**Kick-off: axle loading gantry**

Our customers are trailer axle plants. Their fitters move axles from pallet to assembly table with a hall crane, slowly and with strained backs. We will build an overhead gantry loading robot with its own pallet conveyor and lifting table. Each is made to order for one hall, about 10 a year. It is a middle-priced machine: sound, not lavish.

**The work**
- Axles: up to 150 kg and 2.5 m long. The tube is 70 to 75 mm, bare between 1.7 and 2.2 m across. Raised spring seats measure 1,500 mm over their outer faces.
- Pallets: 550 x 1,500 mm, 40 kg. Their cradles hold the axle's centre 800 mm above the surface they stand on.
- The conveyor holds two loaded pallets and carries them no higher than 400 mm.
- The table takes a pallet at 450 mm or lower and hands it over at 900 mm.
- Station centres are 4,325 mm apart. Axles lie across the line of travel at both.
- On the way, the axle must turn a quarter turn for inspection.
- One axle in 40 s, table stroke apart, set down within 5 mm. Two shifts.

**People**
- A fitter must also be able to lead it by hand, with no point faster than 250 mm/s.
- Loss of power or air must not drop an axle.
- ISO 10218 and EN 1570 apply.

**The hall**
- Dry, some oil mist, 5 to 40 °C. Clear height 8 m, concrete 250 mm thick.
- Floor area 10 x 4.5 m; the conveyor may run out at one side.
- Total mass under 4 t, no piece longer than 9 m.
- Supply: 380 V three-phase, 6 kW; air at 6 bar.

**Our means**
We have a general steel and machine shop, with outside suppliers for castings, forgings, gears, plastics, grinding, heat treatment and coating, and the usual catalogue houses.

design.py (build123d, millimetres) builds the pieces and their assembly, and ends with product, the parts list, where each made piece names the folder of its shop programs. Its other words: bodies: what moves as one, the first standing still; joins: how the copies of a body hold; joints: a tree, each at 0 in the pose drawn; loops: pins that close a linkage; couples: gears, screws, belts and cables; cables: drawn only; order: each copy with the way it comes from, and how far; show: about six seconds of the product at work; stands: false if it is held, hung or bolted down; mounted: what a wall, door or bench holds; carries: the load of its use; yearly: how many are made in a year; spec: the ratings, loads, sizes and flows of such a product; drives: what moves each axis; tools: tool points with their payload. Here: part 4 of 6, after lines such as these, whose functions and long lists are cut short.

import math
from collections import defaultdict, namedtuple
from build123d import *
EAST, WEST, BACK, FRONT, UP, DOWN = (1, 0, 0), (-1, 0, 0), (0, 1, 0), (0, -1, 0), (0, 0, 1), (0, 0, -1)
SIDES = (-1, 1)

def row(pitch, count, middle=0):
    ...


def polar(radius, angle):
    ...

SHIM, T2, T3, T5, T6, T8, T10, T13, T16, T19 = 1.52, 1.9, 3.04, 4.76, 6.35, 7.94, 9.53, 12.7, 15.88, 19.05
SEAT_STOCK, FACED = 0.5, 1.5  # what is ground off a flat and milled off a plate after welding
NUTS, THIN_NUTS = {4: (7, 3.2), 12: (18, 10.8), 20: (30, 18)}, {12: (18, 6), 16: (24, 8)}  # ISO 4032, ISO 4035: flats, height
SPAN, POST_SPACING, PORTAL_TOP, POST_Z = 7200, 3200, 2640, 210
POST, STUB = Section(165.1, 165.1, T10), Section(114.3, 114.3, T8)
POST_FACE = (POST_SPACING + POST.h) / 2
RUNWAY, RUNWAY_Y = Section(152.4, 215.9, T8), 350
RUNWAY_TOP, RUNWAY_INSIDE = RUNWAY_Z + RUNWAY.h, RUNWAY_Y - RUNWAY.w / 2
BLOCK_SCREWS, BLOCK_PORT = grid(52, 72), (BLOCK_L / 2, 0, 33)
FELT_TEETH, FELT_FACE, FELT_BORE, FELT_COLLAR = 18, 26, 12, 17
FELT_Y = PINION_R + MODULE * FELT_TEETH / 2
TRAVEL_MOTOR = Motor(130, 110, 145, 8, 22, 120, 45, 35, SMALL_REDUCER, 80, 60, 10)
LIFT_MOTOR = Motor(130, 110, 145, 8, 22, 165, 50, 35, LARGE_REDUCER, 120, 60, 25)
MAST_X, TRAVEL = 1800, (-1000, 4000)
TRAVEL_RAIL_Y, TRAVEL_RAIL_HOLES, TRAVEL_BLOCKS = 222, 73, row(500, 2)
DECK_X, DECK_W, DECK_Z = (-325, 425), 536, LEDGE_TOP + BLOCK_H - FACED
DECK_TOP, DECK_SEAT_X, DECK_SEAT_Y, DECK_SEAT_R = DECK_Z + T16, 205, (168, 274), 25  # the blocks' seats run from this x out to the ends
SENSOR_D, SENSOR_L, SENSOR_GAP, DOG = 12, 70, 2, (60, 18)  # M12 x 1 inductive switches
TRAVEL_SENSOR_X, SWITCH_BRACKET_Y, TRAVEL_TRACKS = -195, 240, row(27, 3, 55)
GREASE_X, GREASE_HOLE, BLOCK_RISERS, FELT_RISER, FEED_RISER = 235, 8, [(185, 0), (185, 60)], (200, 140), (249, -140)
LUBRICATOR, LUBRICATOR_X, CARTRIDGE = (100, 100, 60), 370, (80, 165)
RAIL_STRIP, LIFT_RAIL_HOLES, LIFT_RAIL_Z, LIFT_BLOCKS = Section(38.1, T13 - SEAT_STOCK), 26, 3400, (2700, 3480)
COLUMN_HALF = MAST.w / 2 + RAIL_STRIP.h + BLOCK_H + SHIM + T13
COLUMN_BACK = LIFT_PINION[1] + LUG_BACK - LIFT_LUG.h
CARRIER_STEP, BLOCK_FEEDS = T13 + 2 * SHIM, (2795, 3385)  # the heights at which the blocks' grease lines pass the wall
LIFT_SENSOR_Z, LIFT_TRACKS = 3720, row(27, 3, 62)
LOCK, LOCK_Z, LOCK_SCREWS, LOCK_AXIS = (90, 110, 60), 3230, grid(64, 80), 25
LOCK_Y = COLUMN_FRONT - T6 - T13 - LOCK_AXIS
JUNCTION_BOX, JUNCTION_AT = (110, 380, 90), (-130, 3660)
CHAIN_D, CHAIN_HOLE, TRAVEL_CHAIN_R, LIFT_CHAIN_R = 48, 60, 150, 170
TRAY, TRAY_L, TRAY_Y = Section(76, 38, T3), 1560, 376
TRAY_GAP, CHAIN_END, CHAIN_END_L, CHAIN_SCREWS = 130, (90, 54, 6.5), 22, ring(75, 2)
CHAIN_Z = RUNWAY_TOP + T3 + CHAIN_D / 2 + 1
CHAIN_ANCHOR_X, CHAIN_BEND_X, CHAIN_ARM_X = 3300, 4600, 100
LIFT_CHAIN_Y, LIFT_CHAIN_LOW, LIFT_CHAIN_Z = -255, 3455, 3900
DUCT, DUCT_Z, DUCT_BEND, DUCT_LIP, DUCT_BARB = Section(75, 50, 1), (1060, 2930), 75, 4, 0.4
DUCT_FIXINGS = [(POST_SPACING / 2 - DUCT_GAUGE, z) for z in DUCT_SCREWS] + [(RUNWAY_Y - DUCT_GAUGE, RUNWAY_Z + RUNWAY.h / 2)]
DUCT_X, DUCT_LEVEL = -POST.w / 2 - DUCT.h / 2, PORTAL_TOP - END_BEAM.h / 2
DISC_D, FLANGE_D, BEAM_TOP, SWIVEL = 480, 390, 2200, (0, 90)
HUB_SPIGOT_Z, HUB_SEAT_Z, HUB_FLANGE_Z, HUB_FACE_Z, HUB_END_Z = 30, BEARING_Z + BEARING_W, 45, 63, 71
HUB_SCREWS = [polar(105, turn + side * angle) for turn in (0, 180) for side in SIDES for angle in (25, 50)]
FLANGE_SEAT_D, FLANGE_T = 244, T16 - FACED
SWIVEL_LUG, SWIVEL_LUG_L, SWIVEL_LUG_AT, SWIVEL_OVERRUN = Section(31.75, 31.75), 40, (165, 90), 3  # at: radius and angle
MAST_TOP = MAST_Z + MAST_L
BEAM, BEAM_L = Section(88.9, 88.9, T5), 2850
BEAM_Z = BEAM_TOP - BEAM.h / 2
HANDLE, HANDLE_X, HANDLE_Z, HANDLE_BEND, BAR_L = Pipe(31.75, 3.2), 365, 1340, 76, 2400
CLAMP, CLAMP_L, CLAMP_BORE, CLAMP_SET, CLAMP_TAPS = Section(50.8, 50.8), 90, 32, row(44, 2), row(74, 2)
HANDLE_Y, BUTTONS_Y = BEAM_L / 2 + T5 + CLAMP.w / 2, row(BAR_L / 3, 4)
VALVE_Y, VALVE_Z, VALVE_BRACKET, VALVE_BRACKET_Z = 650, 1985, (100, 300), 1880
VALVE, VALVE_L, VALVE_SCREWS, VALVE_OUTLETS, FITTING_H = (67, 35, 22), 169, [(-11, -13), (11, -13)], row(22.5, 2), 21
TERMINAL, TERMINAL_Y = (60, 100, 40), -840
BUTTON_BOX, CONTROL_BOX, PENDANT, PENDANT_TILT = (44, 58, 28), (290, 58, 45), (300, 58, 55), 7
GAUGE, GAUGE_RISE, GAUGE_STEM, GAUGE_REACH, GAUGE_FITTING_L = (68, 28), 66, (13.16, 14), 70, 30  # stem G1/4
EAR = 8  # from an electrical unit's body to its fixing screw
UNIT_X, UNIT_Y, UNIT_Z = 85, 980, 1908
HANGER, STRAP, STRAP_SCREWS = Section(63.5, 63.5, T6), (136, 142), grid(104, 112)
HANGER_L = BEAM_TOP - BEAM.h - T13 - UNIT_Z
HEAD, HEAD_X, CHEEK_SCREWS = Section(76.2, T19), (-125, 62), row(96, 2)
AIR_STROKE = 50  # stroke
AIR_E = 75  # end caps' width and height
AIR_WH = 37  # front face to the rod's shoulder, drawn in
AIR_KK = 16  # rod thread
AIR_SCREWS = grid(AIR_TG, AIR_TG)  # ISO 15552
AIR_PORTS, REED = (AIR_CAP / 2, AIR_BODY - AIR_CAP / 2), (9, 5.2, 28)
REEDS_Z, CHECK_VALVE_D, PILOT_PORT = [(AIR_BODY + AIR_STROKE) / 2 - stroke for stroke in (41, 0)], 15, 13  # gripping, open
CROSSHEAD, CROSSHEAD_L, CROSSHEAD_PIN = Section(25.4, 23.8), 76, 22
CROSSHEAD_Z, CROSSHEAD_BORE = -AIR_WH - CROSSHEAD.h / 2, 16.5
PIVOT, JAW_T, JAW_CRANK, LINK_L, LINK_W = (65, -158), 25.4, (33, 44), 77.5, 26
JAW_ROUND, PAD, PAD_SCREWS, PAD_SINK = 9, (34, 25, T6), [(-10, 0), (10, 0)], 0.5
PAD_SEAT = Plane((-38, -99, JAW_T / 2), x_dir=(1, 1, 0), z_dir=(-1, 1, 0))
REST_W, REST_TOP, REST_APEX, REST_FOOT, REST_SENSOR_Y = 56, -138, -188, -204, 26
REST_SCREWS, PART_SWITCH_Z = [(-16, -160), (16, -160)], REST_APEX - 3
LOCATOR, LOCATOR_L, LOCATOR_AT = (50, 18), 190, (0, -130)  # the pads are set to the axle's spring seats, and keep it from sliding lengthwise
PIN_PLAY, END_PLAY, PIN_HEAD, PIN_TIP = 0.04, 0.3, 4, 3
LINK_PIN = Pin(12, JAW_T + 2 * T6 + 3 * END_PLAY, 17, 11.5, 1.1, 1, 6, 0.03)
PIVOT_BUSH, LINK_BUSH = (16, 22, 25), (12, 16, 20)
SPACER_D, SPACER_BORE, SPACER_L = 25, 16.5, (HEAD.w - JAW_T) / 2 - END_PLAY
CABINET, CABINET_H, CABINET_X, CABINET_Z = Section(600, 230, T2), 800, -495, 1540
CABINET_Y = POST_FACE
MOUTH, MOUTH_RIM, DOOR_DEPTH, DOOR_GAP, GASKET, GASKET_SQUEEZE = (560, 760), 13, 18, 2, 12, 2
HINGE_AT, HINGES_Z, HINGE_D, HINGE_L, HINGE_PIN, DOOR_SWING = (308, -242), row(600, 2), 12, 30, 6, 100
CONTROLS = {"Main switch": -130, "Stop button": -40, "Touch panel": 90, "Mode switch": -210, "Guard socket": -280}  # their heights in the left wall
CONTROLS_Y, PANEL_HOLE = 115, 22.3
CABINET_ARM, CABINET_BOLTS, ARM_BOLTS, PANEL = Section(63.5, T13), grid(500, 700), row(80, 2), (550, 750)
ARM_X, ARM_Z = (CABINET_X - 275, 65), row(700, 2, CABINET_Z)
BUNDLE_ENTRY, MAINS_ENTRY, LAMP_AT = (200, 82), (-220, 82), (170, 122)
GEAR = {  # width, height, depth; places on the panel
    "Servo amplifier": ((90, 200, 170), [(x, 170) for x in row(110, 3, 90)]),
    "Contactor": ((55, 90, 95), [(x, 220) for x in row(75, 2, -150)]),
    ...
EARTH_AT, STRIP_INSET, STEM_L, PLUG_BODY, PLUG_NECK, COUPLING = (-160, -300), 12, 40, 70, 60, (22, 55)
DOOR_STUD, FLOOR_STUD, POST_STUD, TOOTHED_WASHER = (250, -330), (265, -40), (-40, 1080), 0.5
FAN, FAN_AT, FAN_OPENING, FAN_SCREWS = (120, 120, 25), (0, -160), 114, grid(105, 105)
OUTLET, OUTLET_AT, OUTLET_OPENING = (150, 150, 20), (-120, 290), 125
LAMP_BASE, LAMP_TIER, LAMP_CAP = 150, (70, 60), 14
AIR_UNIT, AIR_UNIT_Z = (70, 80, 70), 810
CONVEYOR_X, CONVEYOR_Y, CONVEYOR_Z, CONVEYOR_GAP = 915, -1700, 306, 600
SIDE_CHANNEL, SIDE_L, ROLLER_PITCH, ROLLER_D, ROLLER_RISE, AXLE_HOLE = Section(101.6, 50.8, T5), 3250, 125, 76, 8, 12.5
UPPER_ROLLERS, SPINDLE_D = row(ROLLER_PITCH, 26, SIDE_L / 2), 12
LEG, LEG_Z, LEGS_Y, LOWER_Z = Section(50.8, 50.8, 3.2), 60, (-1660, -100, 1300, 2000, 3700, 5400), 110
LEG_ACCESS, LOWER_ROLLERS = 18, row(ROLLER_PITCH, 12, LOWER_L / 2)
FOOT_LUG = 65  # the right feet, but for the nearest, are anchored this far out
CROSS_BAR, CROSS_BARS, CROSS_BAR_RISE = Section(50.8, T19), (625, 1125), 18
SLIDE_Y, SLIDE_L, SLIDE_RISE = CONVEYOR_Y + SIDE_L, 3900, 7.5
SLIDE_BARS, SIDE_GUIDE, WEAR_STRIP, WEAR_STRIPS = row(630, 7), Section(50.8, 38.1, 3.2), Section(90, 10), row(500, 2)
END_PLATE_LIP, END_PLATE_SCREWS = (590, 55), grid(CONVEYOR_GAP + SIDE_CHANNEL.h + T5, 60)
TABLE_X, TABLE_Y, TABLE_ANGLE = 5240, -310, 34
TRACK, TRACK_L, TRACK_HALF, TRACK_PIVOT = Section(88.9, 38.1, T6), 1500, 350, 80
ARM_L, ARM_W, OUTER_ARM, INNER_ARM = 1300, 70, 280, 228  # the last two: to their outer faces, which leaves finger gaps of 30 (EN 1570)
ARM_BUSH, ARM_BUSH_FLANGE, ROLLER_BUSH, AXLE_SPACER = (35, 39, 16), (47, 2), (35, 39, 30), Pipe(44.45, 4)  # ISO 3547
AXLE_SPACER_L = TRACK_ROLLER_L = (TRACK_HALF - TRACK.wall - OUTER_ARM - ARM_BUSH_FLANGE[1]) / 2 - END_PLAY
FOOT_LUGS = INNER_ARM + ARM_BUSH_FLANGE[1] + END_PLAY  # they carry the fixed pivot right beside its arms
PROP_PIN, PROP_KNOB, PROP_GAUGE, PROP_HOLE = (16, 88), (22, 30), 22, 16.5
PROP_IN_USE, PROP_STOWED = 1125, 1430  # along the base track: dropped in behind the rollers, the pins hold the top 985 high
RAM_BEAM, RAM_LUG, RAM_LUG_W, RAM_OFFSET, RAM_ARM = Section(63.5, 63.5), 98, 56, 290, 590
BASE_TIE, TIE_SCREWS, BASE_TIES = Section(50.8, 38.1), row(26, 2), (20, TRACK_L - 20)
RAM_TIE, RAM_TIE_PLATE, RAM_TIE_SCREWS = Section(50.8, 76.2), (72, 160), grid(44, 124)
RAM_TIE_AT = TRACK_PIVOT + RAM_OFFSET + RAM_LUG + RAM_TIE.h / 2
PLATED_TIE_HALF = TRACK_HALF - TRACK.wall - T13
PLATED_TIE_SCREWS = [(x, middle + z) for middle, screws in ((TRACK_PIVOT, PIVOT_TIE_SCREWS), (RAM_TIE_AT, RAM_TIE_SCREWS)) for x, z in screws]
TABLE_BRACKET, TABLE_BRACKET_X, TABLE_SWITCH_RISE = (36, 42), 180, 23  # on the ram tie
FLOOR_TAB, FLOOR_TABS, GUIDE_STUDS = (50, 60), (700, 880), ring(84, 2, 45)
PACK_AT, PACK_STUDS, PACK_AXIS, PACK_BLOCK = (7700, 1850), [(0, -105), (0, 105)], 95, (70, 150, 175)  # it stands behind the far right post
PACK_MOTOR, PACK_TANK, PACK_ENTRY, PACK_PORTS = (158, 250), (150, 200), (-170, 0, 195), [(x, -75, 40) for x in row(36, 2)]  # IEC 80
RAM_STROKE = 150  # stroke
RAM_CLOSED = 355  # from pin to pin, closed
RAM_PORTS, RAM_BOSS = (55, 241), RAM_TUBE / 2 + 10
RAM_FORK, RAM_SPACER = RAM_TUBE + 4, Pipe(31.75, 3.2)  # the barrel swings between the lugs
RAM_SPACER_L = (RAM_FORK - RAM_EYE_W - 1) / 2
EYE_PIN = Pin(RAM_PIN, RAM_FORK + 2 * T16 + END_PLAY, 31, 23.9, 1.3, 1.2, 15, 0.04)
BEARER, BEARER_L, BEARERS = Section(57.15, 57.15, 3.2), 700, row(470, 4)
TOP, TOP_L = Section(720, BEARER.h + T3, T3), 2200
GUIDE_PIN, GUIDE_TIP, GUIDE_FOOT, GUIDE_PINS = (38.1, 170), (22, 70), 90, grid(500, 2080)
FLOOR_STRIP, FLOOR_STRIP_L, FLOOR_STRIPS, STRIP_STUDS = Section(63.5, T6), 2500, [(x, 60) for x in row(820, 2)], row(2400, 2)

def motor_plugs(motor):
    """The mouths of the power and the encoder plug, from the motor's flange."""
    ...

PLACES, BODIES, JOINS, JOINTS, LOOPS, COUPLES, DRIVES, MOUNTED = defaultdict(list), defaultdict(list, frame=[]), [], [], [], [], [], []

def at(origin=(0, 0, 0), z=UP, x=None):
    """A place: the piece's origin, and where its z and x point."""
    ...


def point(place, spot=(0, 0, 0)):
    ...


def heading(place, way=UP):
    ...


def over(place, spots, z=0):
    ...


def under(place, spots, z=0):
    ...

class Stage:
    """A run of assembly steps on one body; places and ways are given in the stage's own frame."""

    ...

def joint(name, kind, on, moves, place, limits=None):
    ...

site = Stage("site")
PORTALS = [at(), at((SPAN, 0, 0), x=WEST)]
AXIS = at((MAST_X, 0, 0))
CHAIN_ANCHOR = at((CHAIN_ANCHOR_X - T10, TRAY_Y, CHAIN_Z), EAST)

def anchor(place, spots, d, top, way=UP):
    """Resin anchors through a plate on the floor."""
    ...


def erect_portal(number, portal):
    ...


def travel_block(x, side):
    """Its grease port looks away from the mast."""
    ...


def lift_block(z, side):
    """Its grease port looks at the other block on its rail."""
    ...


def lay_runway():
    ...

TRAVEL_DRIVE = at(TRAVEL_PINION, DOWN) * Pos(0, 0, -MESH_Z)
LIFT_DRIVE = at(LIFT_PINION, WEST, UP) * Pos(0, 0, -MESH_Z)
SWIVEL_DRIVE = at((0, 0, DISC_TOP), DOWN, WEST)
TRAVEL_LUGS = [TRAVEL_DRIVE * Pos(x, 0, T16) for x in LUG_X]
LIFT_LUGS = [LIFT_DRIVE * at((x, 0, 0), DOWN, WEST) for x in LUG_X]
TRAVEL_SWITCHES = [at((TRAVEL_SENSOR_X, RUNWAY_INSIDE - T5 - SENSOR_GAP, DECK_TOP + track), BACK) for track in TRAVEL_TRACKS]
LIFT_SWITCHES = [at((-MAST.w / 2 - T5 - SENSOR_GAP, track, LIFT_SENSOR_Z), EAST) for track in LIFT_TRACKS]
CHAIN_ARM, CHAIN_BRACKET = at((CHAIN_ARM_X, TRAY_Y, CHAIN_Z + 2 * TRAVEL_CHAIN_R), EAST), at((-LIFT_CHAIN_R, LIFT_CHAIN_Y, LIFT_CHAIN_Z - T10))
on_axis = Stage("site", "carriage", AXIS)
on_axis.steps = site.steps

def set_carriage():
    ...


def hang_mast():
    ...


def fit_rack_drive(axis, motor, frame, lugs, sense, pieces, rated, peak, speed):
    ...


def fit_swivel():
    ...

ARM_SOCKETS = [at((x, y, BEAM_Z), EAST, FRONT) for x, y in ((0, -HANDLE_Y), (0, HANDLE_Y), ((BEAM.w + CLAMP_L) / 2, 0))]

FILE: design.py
VALVES = [at((BEAM.w / 2 + T6, side * VALVE_Y, VALVE_Z), EAST, (0, 0, -side)) for side in SIDES]
PENDANT_SEAT = at((HANDLE_X, BUTTONS_Y[-1], HANDLE_Z), FRONT, DOWN) * Rot(0, 0, PENDANT_TILT)
BAR_CLAMPS = [at((HANDLE_X, y, HANDLE_Z), FRONT) for y in BUTTONS_Y[:-1]] + [PENDANT_SEAT, at((HANDLE_X, 0, HANDLE_Z), FRONT, UP)]
CLAMP_FACE, GAUGE_SEAT = at((0, -CLAMP.h / 2, 0), FRONT), Pos(HANDLE_X, BUTTONS_Y[1], HANDLE_Z + CLAMP.h / 2)


def screw_ears(stage, piece, place, size, screw="Cap screw M4x8", ears_x=0, body=None):
    names = stage.put(piece, place, heading(place), 30, body)
    stage.screws(screw, over(place, [(ears_x, y) for y in row(size[1] + 2 * EAR, 2)], 3), body)
    return names


def tighten_clamp(stage, clamp):
    stage.screws("Set screw M8x10", [clamp * at((0, HANDLE.d / 2 + 10, z), BACK) for z in CLAMP_SET], "gripper")


def fit_gripper_beam():
    gripper = Stage("gripper beam", "gripper", AXIS)
    beam = gripper.put("Gripper beam", at((0, 0, BEAM_Z), FRONT))
    gripper.put("Arm socket", ARM_SOCKETS[2], EAST, weld=beam)
    face = SWIVEL_DRIVE * Pos(0, 0, HUB_FACE_Z - FACED)
    flange = gripper.put("Gripper flange", face, weld=beam)
    gripper.put("Swivel lug", face * Pos(polar(*SWIVEL_LUG_AT)), weld=flange)
    for side, socket in zip(SIDES, ARM_SOCKETS):
        cap = gripper.put("Beam cap", at((0, side * BEAM_L / 2, BEAM_Z), (0, side, 0), (-side, 0, 0)), (0, side, 0), weld=beam)
        gripper.put("Arm socket", socket, (0, side, 0), weld=cap)
        gripper.put("Valve bracket", at((BEAM.w / 2, side * VALVE_Y, VALVE_BRACKET_Z), EAST), EAST, weld=beam)
    for valve in VALVES:
        gripper.put("Solenoid valve", valve, EAST)
        gripper.screws("Cap screw M4x30", over(valve, VALVE_SCREWS, VALVE[2]))
    screw_ears(gripper, "Gripper terminal", at((0, TERMINAL_Y, BEAM_TOP)), TERMINAL)
    site.add(gripper, DOWN)
    on_axis.screws("Cap screw M12x30", over(SWIVEL_DRIVE, HUB_SCREWS, HUB_FACE_Z + FLANGE_T), "gripper")


def open_linkage():
    """The angles of the jaw and of its links while the rod is drawn in."""
    across, up, crank = CROSSHEAD_PIN - PIVOT[0], CROSSHEAD_Z - PIVOT[1], math.hypot(*JAW_CRANK)
    apart = math.hypot(across, up)
    angle = math.degrees(math.atan2(up, across) - math.acos((apart**2 + crank**2 - LINK_L**2) / (2 * apart * crank)))
    x, z = polar(crank, angle)
    return angle - math.degrees(math.atan2(JAW_CRANK[1], JAW_CRANK[0])), math.degrees(math.atan2(z - up, x - across))


def clamp_frame(side):
    """A clamp's frame, turned so that its +y looks at the mast."""
    return at((UNIT_X, side * UNIT_Y, UNIT_Z), x=(-side, 0, 0))


def fit_clamp(name, side):
    clamp, rod, turned = Stage(name, "gripper", AXIS * clamp_frame(side)), f"{name} rod", at(x=(-side, 0, 0))
    head = clamp.put("Clamp head", turned)
    hanger = clamp.put("Hanger", turned * Pos(-UNIT_X, 0), weld=head)
    clamp.put("Hanger plate", turned * Pos(-UNIT_X, 0, HANGER_L), weld=hanger)
    parts = clamp.unit([("Clamp cylinder", None), ("Piston rod", rod)], at(z=DOWN, x=WEST), UP, 280)
    clamp.screws("Cap screw M8x30", under(at(), AIR_SCREWS, -HEAD.h))
    clamp.put("Check valve fitting", [at((0, AIR_E / 2, z), BACK) for z in AIR_PORTS], BACK)
    clamp.put("Reed switch", [turned * Pos(AIR_E / 2 - 4.5, 0, z) for z in REEDS_Z], heading(turned, EAST), clamp=parts[:1])
    crosshead = clamp.put("Crosshead", Pos(0, 0, CROSSHEAD_Z), DOWN, body=rod)
    clamp.put("Rod nut", Pos(0, 0, -AIR_WH - CROSSHEAD.h - THIN_NUTS[AIR_KK][1]), DOWN, body=rod)
    joint(name, "slide", "gripper", rod, clamp.frame * at(z=DOWN), (0, AIR_STROKE))
    DRIVES.append({"joint": name, "by": parts, "rated": 1870, "peak": 1870, "speed": 80})
    jaw_angle, link_angle = open_linkage()
    planes = [at(z=(0, -hand, 0), x=(hand, 0, 0)) for hand in SIDES]
    for k, plane in enumerate(planes, 1):
        pivot, link = plane * Pos(*PIVOT) * Rot(0, 0, jaw_angle), plane * Pos(CROSSHEAD_PIN, CROSSHEAD_Z) * Rot(0, 0, link_angle)
        links, behind, before, eyes = f"{name} links {k}", heading(plane, DOWN), heading(plane), [(0, 0), (LINK_L, 0)]
        jaw = Stage(f"{name} jaw {k}", f"{name} jaw {k}", clamp.frame * pivot)
        lever = jaw.put("Jaw", Pos(0, 0, -JAW_T / 2))
        jaw.put("Pivot bush", Pos(0, 0, -PIVOT_BUSH[2] / 2), press=lever)
        jaw.put("Link bush", Pos(*JAW_CRANK, -LINK_BUSH[2] / 2), press=lever)
        pad = Pos(0, 0, -JAW_T / 2) * PAD_SEAT.location
        jaw.put("Jaw pad", pad, heading(pad), 10)
        jaw.screws("Sunk screw M4x12", over(pad, PAD_SCREWS, PAD[2] - PAD_SINK))
        clamp.put("Link bush", link * Pos(0, 0, -LINK_BUSH[2] / 2), before, body=rod, press=crosshead)
        first = clamp.put("Jaw link", link * Pos(0, 0, -JAW_T / 2 - END_PLAY - T6), behind, body=links)
        clamp.put("Link pin", over(link, eyes, (END_PLAY - LINK_PIN.grip) / 2), behind, 60, links, press=first)
        clamp.add(jaw, before, 60)
        clamp.put("Jaw link", link * Pos(0, 0, JAW_T / 2 + END_PLAY), before, body=links)
        clamp.put("Link circlip", over(link, eyes, (END_PLAY + LINK_PIN.grip) / 2), before, body=links)  # snaps into its groove
        joint(jaw.body, "hinge", "gripper", jaw.body, jaw.frame)
        joint(links, "hinge", rod, links, clamp.frame * link)
        LOOPS.append({"between": [links, jaw.body], "at": point(jaw.frame, JAW_CRANK), "axis": heading(jaw.frame)})
    cheeks = []
    for plane in planes:
        cheeks += clamp.put("Cheek", plane * Pos(0, 0, HEAD.w / 2), heading(plane))
        clamp.screws("Cap screw M8x25", over(plane, [(x, -HEAD.h / 2) for x in CHEEK_SCREWS], HEAD.w / 2 + T10))
    rest = Stage(f"{name} rest", "gripper", clamp.frame)
    rest.put("Vee rest", planes[1] * Pos(0, 0, -HEAD.w / 2))
    rest.put("Proximity switch", at((0, REST_SENSOR_Y, PART_SWITCH_Z), DOWN), UP, 60)
    rest.put("Switch nut", Pos(0, REST_SENSOR_Y, REST_TOP))
    clamp.add(rest, DOWN, 160)
    for plane, behind in zip(planes, cheeks[::-1]):
        clamp.screws("Cap screw M8x30", over(plane, REST_SCREWS, HEAD.w / 2 + T10))
        clamp.put("Jaw spacer", [plane * Pos(*PIVOT, z) for z in (-HEAD.w / 2, HEAD.w / 2 - SPACER_L)], DOWN)
        pin = clamp.put("Pivot pin", plane * Pos(*PIVOT, -HEAD.w / 2 - T10), heading(plane, DOWN), 110, press=[behind])
        clamp.put("Pivot circlip", plane * Pos(*PIVOT, HEAD.w / 2 + T10 + END_PLAY), heading(plane), snap=pin)
    locator = planes[0] * Pos(*LOCATOR_AT, HEAD.w / 2)
    stem = Stage(f"{name} locator", "gripper", clamp.frame * locator)
    stem.put("Locator pad", at())
    stem.put("Nut M12", Pos(0, 0, T10), DOWN)
    clamp.add(stem, heading(locator), 20)
    site.add(clamp, DOWN)
    strap = Pos(0, side * UNIT_Y, BEAM_TOP)
    on_axis.put("Beam strap", strap, body="gripper")
    on_axis.screws("Cap screw M10x110", over(strap, STRAP_SCREWS, T10), "gripper")  # tightened to 16 N m


def fit_handle():
    handle = Stage("handle", "gripper", AXIS)
    arm = handle.put("Middle handle arm", Pos(0, 0, BEAM_Z))
    handle.put("Arm socket", BAR_CLAMPS[4], DOWN, weld=arm)
    handle.put("Handle bar", at((HANDLE_X, 0, HANDLE_Z), FRONT), FRONT, 1300)
    for side, inner, outer, piece in ((-1, 1, 0, "Near handle arm"), (1, 2, 3, "Far handle arm")):
        handle.put("Bar clamp", BAR_CLAMPS[inner], (0, side, 0), 900)
        handle.put("Bar clamp", BAR_CLAMPS[outer], (0, side, 0), 60)
        arm = handle.put(piece, Pos(0, side * HANDLE_Y, BEAM_Z), (0, side, 0), 60)
        handle.put("Tube plug", at((-CLAMP_L / 2, side * HANDLE_Y, BEAM_Z), WEST), WEST, press=arm)
    for clamp, piece in zip(BAR_CLAMPS, ["Button box"] * 3 + ["Pendant", "Control box"]):
        tighten_clamp(handle, clamp)
        screw_ears(handle, piece, clamp * CLAMP_FACE, BUTTON_BOX, "Cap screw M4x10")
    handle.put("Gauge bracket", GAUGE_SEAT)
    handle.screws("Cap screw M4x10", over(GAUGE_SEAT, [(0, y) for y in CLAMP_TAPS], T3))
    handle.put("Pressure gauge", GAUGE_SEAT * Pos(GAUGE_REACH, 0, T3))
    handle.put("Gauge fitting", under(GAUGE_SEAT, [(GAUGE_REACH, 0)]), DOWN)
    site.add(handle, EAST, 120)
    for socket in ARM_SOCKETS:
        tighten_clamp(on_axis, socket)


GEAR_PANEL = at((CABINET_X, CABINET_Y - T2 - 2 * T5, CABINET_Z), FRONT)
CABINET_BACK = Pos(CABINET_X, CABINET_Y, CABINET_Z)
CABINET_ROOF, CABINET_FLOOR = CABINET_BACK * Pos(0, 0, CABINET_H / 2 - T2), CABINET_BACK * Pos(0, 0, -CABINET_H / 2)
CONTROL_SEATS = [CABINET_BACK * at((-CABINET.w / 2, -CONTROLS_Y, z), WEST, FRONT) for z in CONTROLS.values()]

DOOR_STUD_ROOT = (DOOR_STUD[0], T2 - CABINET.h - DOOR_GAP - DOOR_DEPTH, DOOR_STUD[1])
DOOR_EARTH, POST_EARTH = CABINET_BACK * at(DOOR_STUD_ROOT, BACK, WEST), at((POST_STUD[0], CABINET_Y, POST_STUD[1]), BACK, WEST)
SHELL_EARTH, STRAP_EARTH = CABINET_FLOOR * at((*FLOOR_STUD, T2), x=FRONT), CABINET_FLOOR * at((*FLOOR_STUD, 0), DOWN)
LAMP = CABINET_ROOF * Pos(LAMP_AT[0], -LAMP_AT[1], T2)
CABINET_FAN, AIR_COUPLING = CABINET_FLOOR * Pos(*FAN_AT, T2), at((450, 250, COUPLING[0] / 2), BACK)
AIR_SERVICE = at((-POST.w / 2, POST_SPACING / 2, AIR_UNIT_Z), WEST, FRONT)
MAINS_PLUG = at((CABINET_X + MAINS_ENTRY[0], CABINET_Y + 400, PLUG_BODY / 2), x=FRONT)


def lay_earth_terminal(stage, place):
    stage.put("Toothed washer", place, heading(place))
    stage.put("Earth terminal", place * Pos(0, 0, TOOTHED_WASHER), heading(place))
    return place * Pos(0, 0, TOOTHED_WASHER + 1)


def fit_electrics():
    on_axis.put("Proximity switch", TRAVEL_SWITCHES, FRONT)
    on_axis.put("Switch nut", [at((TRAVEL_SENSOR_X, SWITCH_BRACKET_Y - T6, DECK_TOP + track), FRONT) for track in TRAVEL_TRACKS], FRONT)
    on_axis.put("Proximity switch", LIFT_SWITCHES, WEST, 80)
    on_axis.put("Switch nut", [at((-COLUMN_HALF, track, LIFT_SENSOR_Z), WEST, UP) for track in LIFT_TRACKS], WEST)
    ends = [
        CHAIN_ANCHOR * Pos(0, 0, T10),
        AXIS * CHAIN_ARM * Pos(0, 0, T10),
        AXIS * CHAIN_BRACKET * at(z=DOWN),
        AXIS * at((LIFT_CHAIN_R, LIFT_CHAIN_Y, MAST_TOP), DOWN),
    ]
    for end, body in zip(ends, ("frame", "carriage", "carriage", "mast")):
        site.put("Chain end", end, heading(end), 20, body)
        site.screws("Cap screw M5x16", over(end, CHAIN_SCREWS, CHAIN_END[2]), body)
    screw_ears(on_axis, "Junction box", at((JUNCTION_AT[0], COLUMN_BACK, JUNCTION_AT[1]), BACK), JUNCTION_BOX, ears_x=15)
    for side in SIDES:
        screw_ears(on_axis, "Grease distributor", at((side * GREASE_X, 0, DECK_Z), DOWN), BUTTON_BOX, "Cap screw M4x10")
    screw_ears(on_axis, "Lubricator", Pos(LUBRICATOR_X, 0, DECK_TOP), LUBRICATOR, "Cap screw M4x10")
    duct = [site.copy("Trunking", Pos(DUCT_X, 0))]
    mouths = [at((DUCT_X, y, z), way) for y, z, way in zip((POST_SPACING / 2, RUNWAY_Y), DUCT_Z, (UP, DOWN))]
    site.step(duct + [site.copy("Duct grommet", mouth) for mouth in mouths], WEST, 40)
    site.screws("Cap screw M6x10", [at((-POST.w / 2 - DUCT.wall, y, z), WEST) for y, z in DUCT_FIXINGS])
    site.put("Trunking lid", Pos(DUCT_X, 0), WEST, snap=duct)
    site.put("Air service unit", AIR_SERVICE, WEST)
    site.screws("Cap screw M4x10", over(AIR_SERVICE, [(x, 0) for x in row(AIR_UNIT[1] + 2 * EAR, 2)], 3))
    site.put("Cabinet arm", [at((0, CABINET_Y + T13 / 2, z), EAST, UP) for z in ARM_Z], BACK)
    site.screws("Bolt M8x25", [at((x, CABINET_Y + T13, z), BACK) for x in ARM_BOLTS for z in ARM_Z])
    cabinet = Stage("cabinet")
    case = cabinet.put("Cabinet case", CABINET_BACK)
    cabinet.put("Outlet filter", CABINET_BACK * at((CABINET.w / 2, *OUTLET_AT), EAST), EAST, snap=case)
    cabinet.put("Clinch nut", under(CABINET_FAN, FAN_SCREWS, -T2), DOWN, press=case)
    cabinet.screws("Cap screw M4x10", [lay_earth_terminal(cabinet, STRAP_EARTH)])
    cabinet.put("Nut M4", lay_earth_terminal(cabinet, SHELL_EARTH))
    cabinet.put("Cabinet grommet", CABINET_FLOOR * Pos(BUNDLE_ENTRY[0], -BUNDLE_ENTRY[1]), DOWN, snap=case)
    cabinet.put("Mains gland", CABINET_FLOOR * at((MAINS_ENTRY[0], -MAINS_ENTRY[1], 0), DOWN), DOWN)
    cabinet.put("Gland nut", CABINET_FLOOR * Pos(MAINS_ENTRY[0], -MAINS_ENTRY[1], T2))
    site.add(cabinet, FRONT)
    site.put("Panel spacer", over(GEAR_PANEL, CABINET_BOLTS, -2 * T5), FRONT, 300)
    site.put("Mounting panel", GEAR_PANEL * Pos(0, 0, -T5), FRONT, 300)
    site.screws("Cap screw M8x20", over(GEAR_PANEL, CABINET_BOLTS))
    site.put("Cabinet fan", CABINET_FAN)
    site.screws("Cap screw M4x30", over(CABINET_FAN, FAN_SCREWS, FAN[2]))
    for place in (GEAR_PANEL * Pos(*EARTH_AT), POST_EARTH):
        site.screws("Cap screw M4x8", [lay_earth_terminal(site, place)])
    for piece, (size, spots) in GEAR.items():
        for place in over(GEAR_PANEL, spots):
            screw_ears(site, piece, place, size)
    tiers = [site.copy(f"{colour} lamp", LAMP * Pos(0, 0, LAMP_BASE + k * LAMP_TIER[1])) for k, colour in enumerate(("Green", "Amber", "Red"))]
    site.step([site.copy("Lamp base", LAMP), *tiers, site.copy("Lamp cap", LAMP * Pos(0, 0, LAMP_BASE + len(tiers) * LAMP_TIER[1]))], UP, 60)
    site.put("Panel nut", under(LAMP, [(0, 0)], -T2), DOWN, 45)
    for piece, place in zip(CONTROLS, CONTROL_SEATS):
        site.put(piece, place, WEST, 60)
        site.put("Panel nut", under(place, [(0, 0)], -T2), EAST, 45)
    door = Stage("cabinet door", "door")
    door.unit([("Cabinet door", None), ("Door gasket", None)], CABINET_BACK, FRONT, 40)
    door.put("Nut M4", lay_earth_terminal(door, DOOR_EARTH), BACK)
    site.add(door, FRONT)
    site.put("Hinge pin", [CABINET_BACK * Pos(*HINGE_AT, z + HINGE_L + END_PLAY) for z in HINGES_Z], UP, 2 * HINGE_L + 5, press=case)
    joint("door", "hinge", "frame", "door", CABINET_BACK * Pos(*HINGE_AT), (0, DOOR_SWING))
    site.put("Mains plug", MAINS_PLUG)
    site.put("Air coupling", AIR_COUPLING)


def build_conveyor():
    frame = Pos(CONVEYOR_X, 0, 0)
    conveyor, lugs = Stage("conveyor", frame=frame), []
    bars = [(CONVEYOR_Y + y, CONVEYOR_Z + CROSS_BAR_RISE) for y in CROSS_BARS]
    ties, middle = [(y, LOWER_Z) for y in LEGS_Y], SLIDE_Y + SLIDE_L / 2
    bearers = [(middle + y, CONVEYOR_Z + SLIDE_RISE) for y in SLIDE_BARS]
    for side in SIDES:
        flank, x, channels, legs = Stage(f"conveyor {'left' if side < 0 else 'right'} side", frame=frame), side * (CONVEYOR_GAP + LEG.w) / 2, [], []
        for piece, y in (("Conveyor channel", CONVEYOR_Y if side > 0 else SLIDE_Y), ("Slide channel", middle)):
            channels += flank.put(piece, at((side * CONVEYOR_GAP / 2, y, CONVEYOR_Z), (0, side, 0), UP), BACK, weld=channels)
        flank.put("Side guide", at((x, middle, CONVEYOR_Z + (SIDE_CHANNEL.w + SIDE_GUIDE.h) / 2), BACK), weld=channels[1:])
        flank.put("Channel end", at((side * END_PLATE_SCREWS[-1][0], CONVEYOR_Y, CONVEYOR_Z), BACK), FRONT, weld=channels[:1])
        for y in LEGS_Y:
            legs += flank.put("Conveyor leg", at((x, y, LEG_Z), x=(side, 0, 0)), DOWN, weld=[channels[y > SLIDE_Y]])
            flank.put("Leg plate", Pos(x, y, LEG_Z - T13), DOWN, weld=legs[-1:])
        flank.put("Lower rail", at((x, LEGS_Y[0] + LEG.h / 2, LOWER_Z), BACK, (-side, 0, 0)), (side, 0, 0), 60, weld=legs[:2])
        for k, y in enumerate(LEGS_Y, 1):
            foot = Stage(f"{flank.name} foot {k}", frame=frame * Pos(x, y))
            if side > 0 and k > 1:
                MOUNTED.extend(foot.put("Anchored foot", at()))
                lugs.append((x + FOOT_LUG, y))
            else:
                foot.put("Levelling foot", at())
            foot.put("Nut M12", Pos(0, 0, LEG_Z - T13 - NUTS[12][1]), UP, 55)
            flank.add(foot, DOWN, 50)
        conveyor.add(flank, (side, 0, 0))
        if side < 0:
            conveyor.put("Cross bar", [at((0, y, z), EAST, UP) for y, z in bars + ties], EAST)
            conveyor.put("Slide bar", [at((0, y, z), EAST, UP) for y, z in bearers], EAST)
            rollers = [(CONVEYOR_Y + y, CONVEYOR_Z + ROLLER_RISE) for y in UPPER_ROLLERS]
            rollers += [(LEGS_Y[0] + LEG.h / 2 + y, LOWER_Z) for y in LOWER_ROLLERS]
            for k, (y, z) in enumerate(rollers, 1):
                conveyor.unit([("Roller spindle", None), ("Conveyor roller", f"roller {k}")], at((0, y, z), EAST), EAST, 40)
                joint(f"roller {k}", "hinge", "frame", f"roller {k}", frame * at((0, y, z), EAST))
        conveyor.screws("Cap screw M10x25", [at((side * (CONVEYOR_GAP / 2 + T5), y, z), (side, 0, 0)) for y, z in bars + bearers])
        conveyor.put("Cap screw M10x25", [at((side * (CONVEYOR_GAP / 2 + LEG.wall), y, z), (side, 0, 0)) for y, z in ties], (side, 0, 0), 80)
    deck = at((0, middle, CONVEYOR_Z + SLIDE_RISE + CROSS_BAR.w / 2), x=BACK)
    conveyor.put("Slide deck", deck, UP, 80)
    conveyor.put("Wear strip", over(deck, [(0, y) for y in WEAR_STRIPS], T3), UP, 80)
    conveyor.screws("Sunk screw M6x25", over(deck, [(x, y) for x in SLIDE_BARS for y in WEAR_STRIPS], T3 + WEAR_STRIP.h))
    end = at((0, CONVEYOR_Y, CONVEYOR_Z), FRONT)
    conveyor.put("Conveyor end plate", end, FRONT)
    conveyor.screws("Cap screw M8x16", over(end, END_PLATE_SCREWS, T6))
    site.add(conveyor)
    anchor(frame, lugs, 12, T6)


TABLE = Pos(TABLE_X, TABLE_Y - TRACK_L / 2 + TRACK_PIVOT, TRACK.w / 2)
SCISSOR = at(z=EAST)  # in the table's frame: x along the table, y up
SCISSOR_SPAN, SCISSOR_RISE = polar(ARM_L, TABLE_ANGLE)
RAM_EYE_PLACE = SCISSOR * Rot(0, 0, TABLE_ANGLE) * Pos(RAM_ARM, RAM_BEAM.h / 2 + RAM_LUG)
RAM_TURN = Rot(0, 0, math.degrees(math.atan2(point(RAM_EYE_PLACE)[2], point(RAM_EYE_PLACE)[1] - RAM_OFFSET)))
RAM_FOOT = SCISSOR * Pos(RAM_OFFSET, 0) * RAM_TURN
RAM_OUT = (RAM_EYE_PLACE.position - RAM_FOOT.position).length - RAM_CLOSED
TABLE_RAM, TABLE_LOW = (math.ceil(-RAM_OUT), math.floor(RAM_STROKE - RAM_OUT)), 390  # the ram's whole stroke raises the top from there to 1050
RAM_ELBOWS = [RAM_FOOT * at((x, RAM_BOSS, 0), BACK) for x in RAM_PORTS]
POWER_PACK = Pos(*PACK_AT)
RAM_TIE_TOP = Pos(0, RAM_TIE_AT - TRACK_PIVOT, RAM_TIE.w / 2)
TABLE_SWITCH = RAM_TIE_TOP * at((INNER_ARM - T19 - SENSOR_GAP, 0, TABLE_SWITCH_RISE), EAST)


def build_table():
    table, inner, outer, top, tie = (
        Stage(name, body, TABLE) for name, body in (("table", "frame"), ("inner arms",) * 2, ("outer arms",) * 2, ("platform",) * 2, ("ram tie", "frame"))
    )
    foot, toe, head, tail, middle = over(
        SCISSOR, [(0, 0), (SCISSOR_SPAN, 0), (0, SCISSOR_RISE), (SCISSOR_SPAN, SCISSOR_RISE), (SCISSOR_SPAN / 2, SCISSOR_RISE / 2)]
    )
    lug_z, collar, bushes = [z - T16 / 2 for z in row(RAM_FORK + T16, 2)], ARM_BUSH_FLANGE[1], []

    def ends(axis, half):
        return [axis * at((0, 0, side * half), (0, 0, side)) for side in SIDES]

    def thread_on(piece, axis, half, body):
        for place in ends(axis, half + END_PLAY / 2):
            table.put(piece, place, heading(place), TRACK_HALF - half, body)

    def pin_through(piece, axis, half, body):
        table.put(piece, axis, EAST, 2 * half + 20, body)
        for place in ends(axis, half):
            table.put("Axle washer", place, heading(place), body=body)
            table.screws("Cap screw M10x25", [place * Pos(0, 0, T5)], body)

    for arms, kind, face, angle, axes in (
        (inner, "Inner", INNER_ARM, TABLE_ANGLE, [foot, tail, middle]), (outer, "Outer", OUTER_ARM, -TABLE_ANGLE, [toe, head])
    ):
        left, right = ends(middle * Rot(0, 0, angle), face - T19)
        sleeves = arms.put(f"{kind} sleeve", axes, EAST, 60, weld=arms.put(f"{kind} arm", left))
        arms.put(f"{kind} arm", right, EAST, 60, weld=sleeves)
        for k, arm in enumerate((left, right), 1):
            bushes.append((arms, over(arm, [(x, 0) for x in row(ARM_L / 2, 3)], T19), f"{kind} arm-{k}"))
    tube = inner.put("Ram tube", SCISSOR * Rot(0, 0, TABLE_ANGLE) * Pos(RAM_ARM, 0), DOWN, 100, weld=["Inner arm-1", "Inner arm-2"])
    upper_lugs = inner.put("Ram lug", [RAM_EYE_PLACE * Rot(0, 0, 90) * Pos(0, 0, z) for z in lug_z], weld=tube)
    for arms, places, arm in bushes:
        arms.put("Arm bush", places, heading(places[0]), 20, press=[arm])
    table.add(outer)
    table.add(inner, (0, *polar(1, TABLE_ANGLE)), 800)
    table.put("Axle spacer", ends(middle, INNER_ARM + collar + END_PLAY / 2), UP, 80, "outer arms")
    pin_through("Centre axle", middle, OUTER_ARM + collar + END_PLAY / 2, "outer arms")
    thread_on("Axle spacer", head, OUTER_ARM + collar, "platform")
    thread_on("Axle spacer", head, OUTER_ARM + collar + AXLE_SPACER_L + END_PLAY / 2, "platform")
    for arms, axis, face, spacer in ((outer, toe, OUTER_ARM, "Axle spacer"), (inner, tail, INNER_ARM, "Long spacer")):
        table.put("Roller axle", axis, EAST, 650, arms.body)
        thread_on(spacer, axis, face + collar, arms.body)
        for k, place in enumerate(ends(axis, TRACK_HALF - TRACK.wall - END_PLAY - TRACK_ROLLER_L), 1):
            roller = Stage(f"{arms.name} roller {k}", arms.body, TABLE * place)
            roller.put("Roller bush", Pos(0, 0, (TRACK_ROLLER_L - ROLLER_BUSH[2]) / 2), press=roller.put("Track roller", at()))
            table.add(roller, heading(place), 40)
    tracks = [at((side * TRACK_HALF, -TRACK_PIVOT, 0), BACK, (0, 0, -side)) for side in SIDES]
    ram_tie, *ties = [at((0, y - TRACK_PIVOT, 0), EAST, UP) for y in (RAM_TIE_AT, *BASE_TIES)]
    pivot = Stage("pivot tie", frame=TABLE)
    bar = pivot.put("Pivot tie", ties[0])
    pivot.put("Foot lug", ends(foot, FOOT_LUGS), BACK, weld=bar)
    for place in ends(foot, PLATED_TIE_HALF):
        pivot.put("Pivot tie plate", place, heading(place), weld=bar)
    table.add(pivot, FRONT)
    pin_through("Foot axle", foot, FOOT_LUGS + T16, "frame")
    bar = tie.put("Ram tie", ram_tie)
    for place in ends(ram_tie, PLATED_TIE_HALF):
        tie.put("Ram tie plate", place, heading(place), weld=bar)
    lower_lugs = tie.put("Ram lug", [SCISSOR * Pos(RAM_OFFSET, 0, z) * Rot(0, 0, 180) for z in lug_z], FRONT, weld=bar)
    tie.put("Table switch bracket", RAM_TIE_TOP * at((TABLE_BRACKET_X, 0, 0), EAST), weld=bar)
    tie.put("Proximity switch", TABLE_SWITCH, WEST)
    tie.put("Switch nut", RAM_TIE_TOP * at((TABLE_BRACKET_X, 0, TABLE_SWITCH_RISE), WEST), WEST, 50)
    tabs = [[Pos(side * (TRACK_HALF - TRACK.h - FLOOR_TAB[0] / 2), y - TRACK_PIVOT, -TRACK.w / 2) for y in FLOOR_TABS] for side in SIDES]
    for side, track, places in zip(SIDES, tracks, tabs):
        base = Stage(f"base track {(side + 3) // 2}", frame=TABLE)
        MOUNTED.extend(base.put("Floor tab", places, (-side, 0, 0), weld=base.put("Base track", track)))
        table.add(base, (side, 0, 0), 120)
        if side < 0:
            table.add(tie, EAST, 60)
            table.put("Base tie", ties[1], EAST, 60)
    for k, track in enumerate(tracks, 1):
        x, y, _ = point(track, (0, PROP_GAUGE, PROP_STOWED))
        table.put("Prop pin", at((x, y, TRACK.w / 2), DOWN), UP, TRACK.w + 5, rests=[f"Base track-{k}"])
        table.screws("Cap screw M10x25", [track * at((x, 0, BASE_TIES[1]), FRONT) for x in TIE_SCREWS])
        table.screws("Cap screw M10x20", [track * at((x, 0, z), FRONT) for x, z in PLATED_TIE_SCREWS])
    eye = Pos(*point(RAM_EYE_PLACE)) * SCISSOR * RAM_TURN
    parts = [table.copy("Ram barrel", RAM_FOOT * at(z=BACK), "ram barrel"), table.copy("Ram rod", eye * at((-RAM_CLOSED, 0, 0), FRONT), "ram rod")]
    table.step(parts, [(0, 0, 60), (0, -200, 0)], None)
    for piece, place in zip(("Burst valve", "Ram elbow"), RAM_ELBOWS):
        table.put(piece, place, heading(place), 20, "ram barrel")
    for place, body, lugs in ((RAM_FOOT, "frame", lower_lugs), (eye, "inner arms", upper_lugs)):
        table.put("Ram spacer", [place * Pos(0, 0, z) for z in (-RAM_FORK / 2, RAM_FORK / 2 - RAM_SPACER_L)], FRONT, 70, body)
        pin = table.put("Ram pin", place * Pos(0, 0, lug_z[0]), WEST, 110, body, press=lugs[:1])
        table.put("Ram circlip", place * Pos(0, 0, lug_z[0] + EYE_PIN.grip), EAST, body=body, snap=pin)
    deck = Pos(0, TRACK_L / 2 - TRACK_PIVOT, SCISSOR_RISE + TRACK.w / 2 + TOP.h)
    sheet = top.put("Table top", deck * at(z=BACK))
    bearers = top.put("Top bearer", [deck * at((0, y, -T3 - BEARER.h / 2), EAST) for y in BEARERS], DOWN, 80, weld=sheet)
    top.put("Top track", [Pos(0, 0, SCISSOR_RISE) * track for track in tracks], DOWN, weld=bearers)
    for side in SIDES:
        top.put("Table end", deck * at((0, side * TOP_L / 2, 0), (0, side, 0), (side, 0, 0)), (0, side, 0), weld=sheet)
    table.add(top, BACK, 1300)
    pin_through("Pivot axle", head, TRACK_HALF, "platform")
    MOUNTED.extend(site.put("Power pack", POWER_PACK))
    anchor(POWER_PACK, PACK_STUDS, 12, T6)
    site.add(table, UP, 200)
    for side, places in zip(SIDES, tabs):
        anchor(at(), [point(TABLE * tab)[:2] for tab in places], 12, T6, [(0, 0, 95), (side * 200, 0, 0)])
    for k, place in enumerate(over(Pos(TABLE_X, TABLE_Y), GUIDE_PINS), 1):
        guide = Stage(f"guide pin {k}", frame=place)
        plate = guide.put("Guide foot", at())
        guide.put("Guide pin", Pos(0, 0, T13), weld=plate)
        site.add(guide)
        MOUNTED.extend(plate)
        anchor(place, GUIDE_STUDS, 12, T13)
    for place in over(Pos(TABLE_X, TABLE_Y), FLOOR_STRIPS):
        MOUNTED.extend(site.put("Floor strip", place * at((0, 0, FLOOR_STRIP.h / 2), FRONT)))
        anchor(place, [(0, y) for y in STRIP_STUDS], 12, FLOOR_STRIP.h)
    for on, moves, axis in (
        ("frame", "inner arms", foot), ("inner arms", "outer arms", middle), ("outer arms", "platform", head), ("frame", "ram barrel", RAM_FOOT)
    ):
        joint(moves, "hinge", on, moves, TABLE * axis)
    joint("table", "slide", "ram barrel", "ram rod", TABLE * RAM_FOOT * at(z=EAST), TABLE_RAM)
    LOOPS.append({"between": ["ram rod", "inner arms"], "at": point(TABLE * eye), "axis": EAST})
    for pair, axis in ((["frame", "outer arms"], toe), (["platform", "inner arms"], tail)):
        LOOPS.append({"between": pair, "at": point(TABLE * axis), "axis": EAST, "type": "slot", "along": BACK})
    DRIVES.append({"joint": "table", "by": parts, "rated": 29400, "peak": 29400, "speed": 10, "brake": True})


erect_portal(1, PORTALS[0])
erect_portal(2, PORTALS[1])
lay_runway()
set_carriage()
hang_mast()
# Rated forces: 4.77 N m x 10 x 0.95 / 36 mm, and 9.55 N m x 25 x 0.94 / 36 mm
# The travel motor could peak at 3700 N; its amplifier's current is held to the 95 N m that the reducer is rated for
fit_rack_drive("travel", TRAVEL_MOTOR, TRAVEL_DRIVE, TRAVEL_LUGS, -1, ("Drive plate", "Cap screw M8x30", "Pinion"), rated=1250, peak=2600, speed=1000)
fit_rack_drive("lift", LIFT_MOTOR, LIFT_DRIVE, LIFT_LUGS, 1, ("Lift drive plate", "Cap screw M10x35", "Lift pinion"), rated=6200, peak=12000, speed=400)
fit_swivel()
fit_gripper_beam()
fit_clamp("near clamp", -1)
fit_clamp("far clamp", 1)
fit_handle()
fit_electrics()
build_conveyor()
build_table()

# ---------------------------------------------------------------- cables, hoses and grease lines
# Both cable chains are link chains, drawn as sleeves round their lines
# Free runs are tied to the steel every 300; the ties aren't drawn

CABLES, SHEATH, AIR_HOSE, GREASE_LINE, EARTH_WIRE = [], "black rubber", "#2f86c4 plastic", "white plastic", "#9cb832 plastic"
BUNDLE_PITCH, BUNDLE_R, BEND_RATIO = 12, 52, 3.1
BOX_BOTTOM, BOX_TOP = row(JUNCTION_BOX[1], 2, JUNCTION_AT[1])
BOX_Y, SERVO_CABLES = COLUMN_BACK + JUNCTION_BOX[2] / 2, (11, 8)  # power with brake, encoder
SAFETY_CABLE, SAFETY_LANE, SWITCH_LANE = 6, (0, 20), (12, 25)
ENTRY_LINES = [((u, v), d) for u in row(BUNDLE_PITCH, 3) for v, d in zip((-BUNDLE_PITCH, 0), SERVO_CABLES)]
ENTRY_LINES += [((-BUNDLE_PITCH, BUNDLE_PITCH), 9), ((0, BUNDLE_PITCH), 9), (SAFETY_LANE, SAFETY_CABLE), (SWITCH_LANE, 4)]
Corner = namedtuple("Corner", "body spot radius")


def via(body, place, *spots, radius=0):
    return [Corner(body, Vector(point(place, spot)), radius) for spot in spots]


def legs(corners):
    return [(b.spot - a.spot).normalized() for a, b in zip(corners, corners[1:])]


def lay(d, corners, finish=SHEATH):
    """A line of straights that meet in arcs of three diameters' radius or more."""
    ways = legs(corners)
    through = [(corners[0].body, corners[0].spot, ways[0])]
    for (body, spot, radius), before, after in zip(corners[1:], ways, ways[1:] + ways[-1:]):
        back = max(radius, BEND_RATIO * d) * math.tan(math.radians(before.get_angle(after)) / 2)
        for place, way in ((spot - before * back, before), (spot + after * back, after)):
            if (place - through[-1][1]).length > 1:
                through.append((body, place, way))
    CABLES.append(
        {"d": d, "finish": finish, "through": [[body, [round(v, 2) for v in spot], [round(v, 3) for v in way]] for body, spot, way in through]}
    )


def beside(corners, *offset):
    """One line of a bundle: it starts this far off the bundle's middle and keeps its place through the bends."""
    ways, offset, line = legs(corners), Vector(offset), []
    for (body, spot, radius), before, after in zip(corners, ways[:1] + ways, ways + ways[-1:]):
        lead, turn = offset.dot(after) / (1 + before.dot(after)), before.cross(after).length
        line.append(Corner(body, spot + offset - before * lead, radius - offset.dot(after) / turn if turn > 0.01 else 0))
        offset -= (before + after) * lead
    return line


def plug_leads(body, drive, motor, reaches):
    """For the power and the encoder plug: the last corner, and the plug's mouth."""
    flange = AXIS * drive * Pos(0, 0, -motor.gears - motor.adapter)
    return [via(body, flange * Pos(*plug), (0, reach, 0), (0, 0, 0)) for plug, reach in zip(motor_plugs(motor), reaches)]


def terminal(name, strip, across=0, number=0):
    """A way on the upper (1) or lower (-1) terminal strip of a unit in the cabinet."""
    (_, height, depth), spots = GEAR[name]
    return spots[number][0] + across, spots[number][1] + strip * (height / 2 - STRIP_INSET), depth


def wire_travel_chain():
    """From the cabinet up the duct, along the tray and through the travel chain to the junction box; gives the servo cables, which go on."""
    x, y, upper = CABINET_X + BUNDLE_ENTRY[0], POST_SPACING / 2, CHAIN_Z + 2 * TRAVEL_CHAIN_R
    trunk = via("frame", at(), (x, y, 1200), (x, y, 970), (DUCT_X, y, 970), radius=BUNDLE_R)
    trunk += via("frame", at(), (DUCT_X, y, DUCT_LEVEL), (DUCT_X, RUNWAY_Y, DUCT_LEVEL), radius=DUCT_BEND)
    trunk += via("frame", at(), (DUCT_X, RUNWAY_Y, 2995), (60, RUNWAY_Y, 2995), (220, TRAY_Y, CHAIN_Z), radius=BUNDLE_R)
    chain = via("frame", at(), (CHAIN_ANCHOR_X, TRAY_Y, CHAIN_Z))
    chain += via(
        "carriage",
        at(),
        (CHAIN_BEND_X, TRAY_Y, CHAIN_Z),
        (CHAIN_BEND_X, TRAY_Y, upper),
        (MAST_X + CHAIN_ARM_X + T10, TRAY_Y, upper),
        radius=TRAVEL_CHAIN_R,
    )
    trunk += chain + via("carriage", AXIS * Pos(JUNCTION_AT[0], 0), (0, TRAY_Y, upper), (0, BOX_Y, upper), (0, BOX_Y, BOX_BOTTOM), radius=BUNDLE_R)
    lay(CHAIN_D, chain, "black plastic")
    (_, height, _), amplifiers = GEAR["Servo amplifier"]
    servo = []
    for (along, up), u, drop in zip(amplifiers, row(BUNDLE_PITCH, 3), (130, 90, 0)):
        for v in (-BUNDLE_PITCH, 0):
            start, lane = Pos(CABINET_X, y + v, CABINET_Z + up - height / 2), BUNDLE_ENTRY[0] + u
            lead = [(along, 0, 0), (along, 0, -drop), (lane, 0, -drop)] if drop else [(lane, 0, 0)]
            servo.append(via("frame", start, *lead) + beside(trunk, u, v)[:-1])
    (width, _, _), [(along, up)] = GEAR["Controller"]
    start = Pos(CABINET_X, y + BUNDLE_PITCH, CABINET_Z + up)
    lay(9, via("frame", start, (along + width / 2, 0), (BUNDLE_ENTRY[0] - BUNDLE_PITCH, 0)) + beside(trunk, -BUNDLE_PITCH, BUNDLE_PITCH))
    outlet = via("frame", Pos(DUCT_X - BUNDLE_PITCH, y, AIR_UNIT_Z), (0, AIR_UNIT[1] / 2, 0), (0, 100, 0), (0, 100, 195), (0, BUNDLE_PITCH, 195))
    lay(10, outlet + beside(trunk, BUNDLE_PITCH, BUNDLE_PITCH)[3:], AIR_HOSE)
    x, up, z = terminal("Safety controller", 1, 34)
    lead = via("frame", GEAR_PANEL, (x, up, z), (x, up, 145), (BUNDLE_ENTRY[0] - 50, -260, 145))
    lead += via("frame", Pos(CABINET_X + BUNDLE_ENTRY[0], y + SAFETY_LANE[1]), (-50, 8, 1280), (0, 0, 1235))
    lay(SAFETY_CABLE, lead + beside(trunk, *SAFETY_LANE))
    back, top = TRAY_Y + CHAIN_END[0] / 2 + 5, RUNWAY_TOP + 5
    onward = via("frame", at(), (150, back, top), (SPAN + 115, back, top), (SPAN + 115, back, PORTAL_TOP + 25), (SPAN, 700, PORTAL_TOP + 5))
    onward += via("frame", Pos(SPAN, POST_FACE + 35), (0, 0, PORTAL_TOP + 5), (0, 0, 2400), (0, -30, 2300), (0, -30, 300))
    onward += via("frame", POWER_PACK * Pos(*PACK_ENTRY), (-130, 0), (0, 0))
    x, up, z = terminal("Motor starter", -1, 10)
    lead = via("frame", GEAR_PANEL, (x, up, z), (x, up, 205), (BUNDLE_ENTRY[0] + 45, -190, 205))
    lead += via("frame", Pos(CABINET_X + BUNDLE_ENTRY[0], y + BUNDLE_PITCH), (45, 0, 1310), (0, 0, 1240))
    lay(9, lead + beside(trunk, 0, BUNDLE_PITCH)[:7] + onward)  # to the table
    return servo


def wire_carriage():
    for switch, y in zip(TRAVEL_SWITCHES, row(8, 3, 165)):
        lead = via("carriage", AXIS, point(switch, (0, 0, -SENSOR_L)), (TRAVEL_SENSOR_X, y, point(switch)[2]), (TRAVEL_SENSOR_X, y, 3380))
        lay(4, lead + via("carriage", AXIS, (-175, y + 50, 3430), (-175, y + 50, BOX_BOTTOM)))
    for switch, x in zip(LIFT_SWITCHES, row(6, 3, -174)):
        lay(4, via("carriage", AXIS, point(switch, (0, 0, -SENSOR_L)), (x, *point(switch)[1:]), (x, COLUMN_BACK, LIFT_SENSOR_Z)))
    lock = via(
        "carriage",
        AXIS,
        (-LOCK[0] / 2, LOCK_Y, LOCK_Z),
        (-90, LOCK_Y, LOCK_Z),
        (-90, LOCK_Y, 3560),
        (-160, LOCK_Y, 3560),
        (-160, COLUMN_BACK, 3560),
        radius=26,
    )
    lay(6, beside(lock, 0, 0, 5))  # air
    lay(4, beside(lock, 0, 0, -5))  # pilot valve
    lead = via("carriage", AXIS * Pos(0, 0, DECK_TOP + 30), (LUBRICATOR_X - 25, LUBRICATOR[1] / 2), (LUBRICATOR_X - 25, 122), (COLUMN_HALF + 4, 122))
    lead += via("carriage", AXIS * Pos(0, 0, 3290), (COLUMN_HALF + 4, 122), (COLUMN_HALF + 4, COLUMN_BACK + 12), (-95, COLUMN_BACK + 12))
    lay(4, lead + via("carriage", AXIS, (-95, COLUMN_BACK + 12, BOX_BOTTOM)))  # lubricator


def lay_grease_lines():
    """The lubricator feeds two distributors; each serves four guide blocks and a felt pinion."""
    low, high = DECK_Z - 20, DECK_TOP + 16

    def run(*spots):
        lay(4, via("carriage", AXIS, *spots), GREASE_LINE)

    for side in SIDES:
        inner, outer = (side * x for x in row(BUTTON_BOX[0], 2, GREASE_X))
        (x, y), outlet = (side * FEED_RISER[0], FEED_RISER[1]), LUBRICATOR_X - side * 25
        over_deck = [(outlet, y, high)] if side > 0 else [(outlet, -210, high), (x, -210, high)]
        run((outlet, -LUBRICATOR[1] / 2, high), *over_deck, (x, y, high), (x, y, low), (x, -BUTTON_BOX[1] / 2, low))
        for rail in SIDES:
            x, y, z = point(AXIS.inverse() * travel_block(side * TRAVEL_BLOCKS[1], rail), BLOCK_PORT)
            run((outer, 10 * rail, z), (x + side * 18, 10 * rail, z), (x + side * 18, y, z), (x, y, z))
        for (x, y), block, feed in zip(BLOCK_RISERS, LIFT_BLOCKS, BLOCK_FEEDS):
            x, port, wall = side * x, point(lift_block(block, side), BLOCK_PORT), side * (COLUMN_HALF + 4)
            if y:
                riser = [(inner, 20, low), (x, 20, low), (x, y, low), (x, y, high + 20), (wall, y, high + 80), (wall, y, feed), (wall, 0, feed)]
            else:
                riser = [(inner, 0, low), (x, 0, low), (x, 0, feed)]
            run(*riser, (port[0], 0, feed), port)
    ports = [via("carriage", AXIS * drive * Pos(0, FELT_Y, T16 + 8), (0, 45), (0, FELT_COLLAR / 2)) for drive in (LIFT_DRIVE, TRAVEL_DRIVE)]
    for side, port in zip(SIDES, ports):  # to the felt pinions
        x, y = side * FELT_RISER[0], FELT_RISER[1]
        end = (side * (GREASE_X + 14), BUTTON_BOX[1] / 2, low)
        riser = via("carriage", AXIS, end, (end[0], y, low), (x, y, low), (x, y, port[0].spot.Z))
        lay(4, riser + via("carriage", AXIS, (x, port[0].spot.Y, port[0].spot.Z)) * (side < 0) + port, GREASE_LINE)
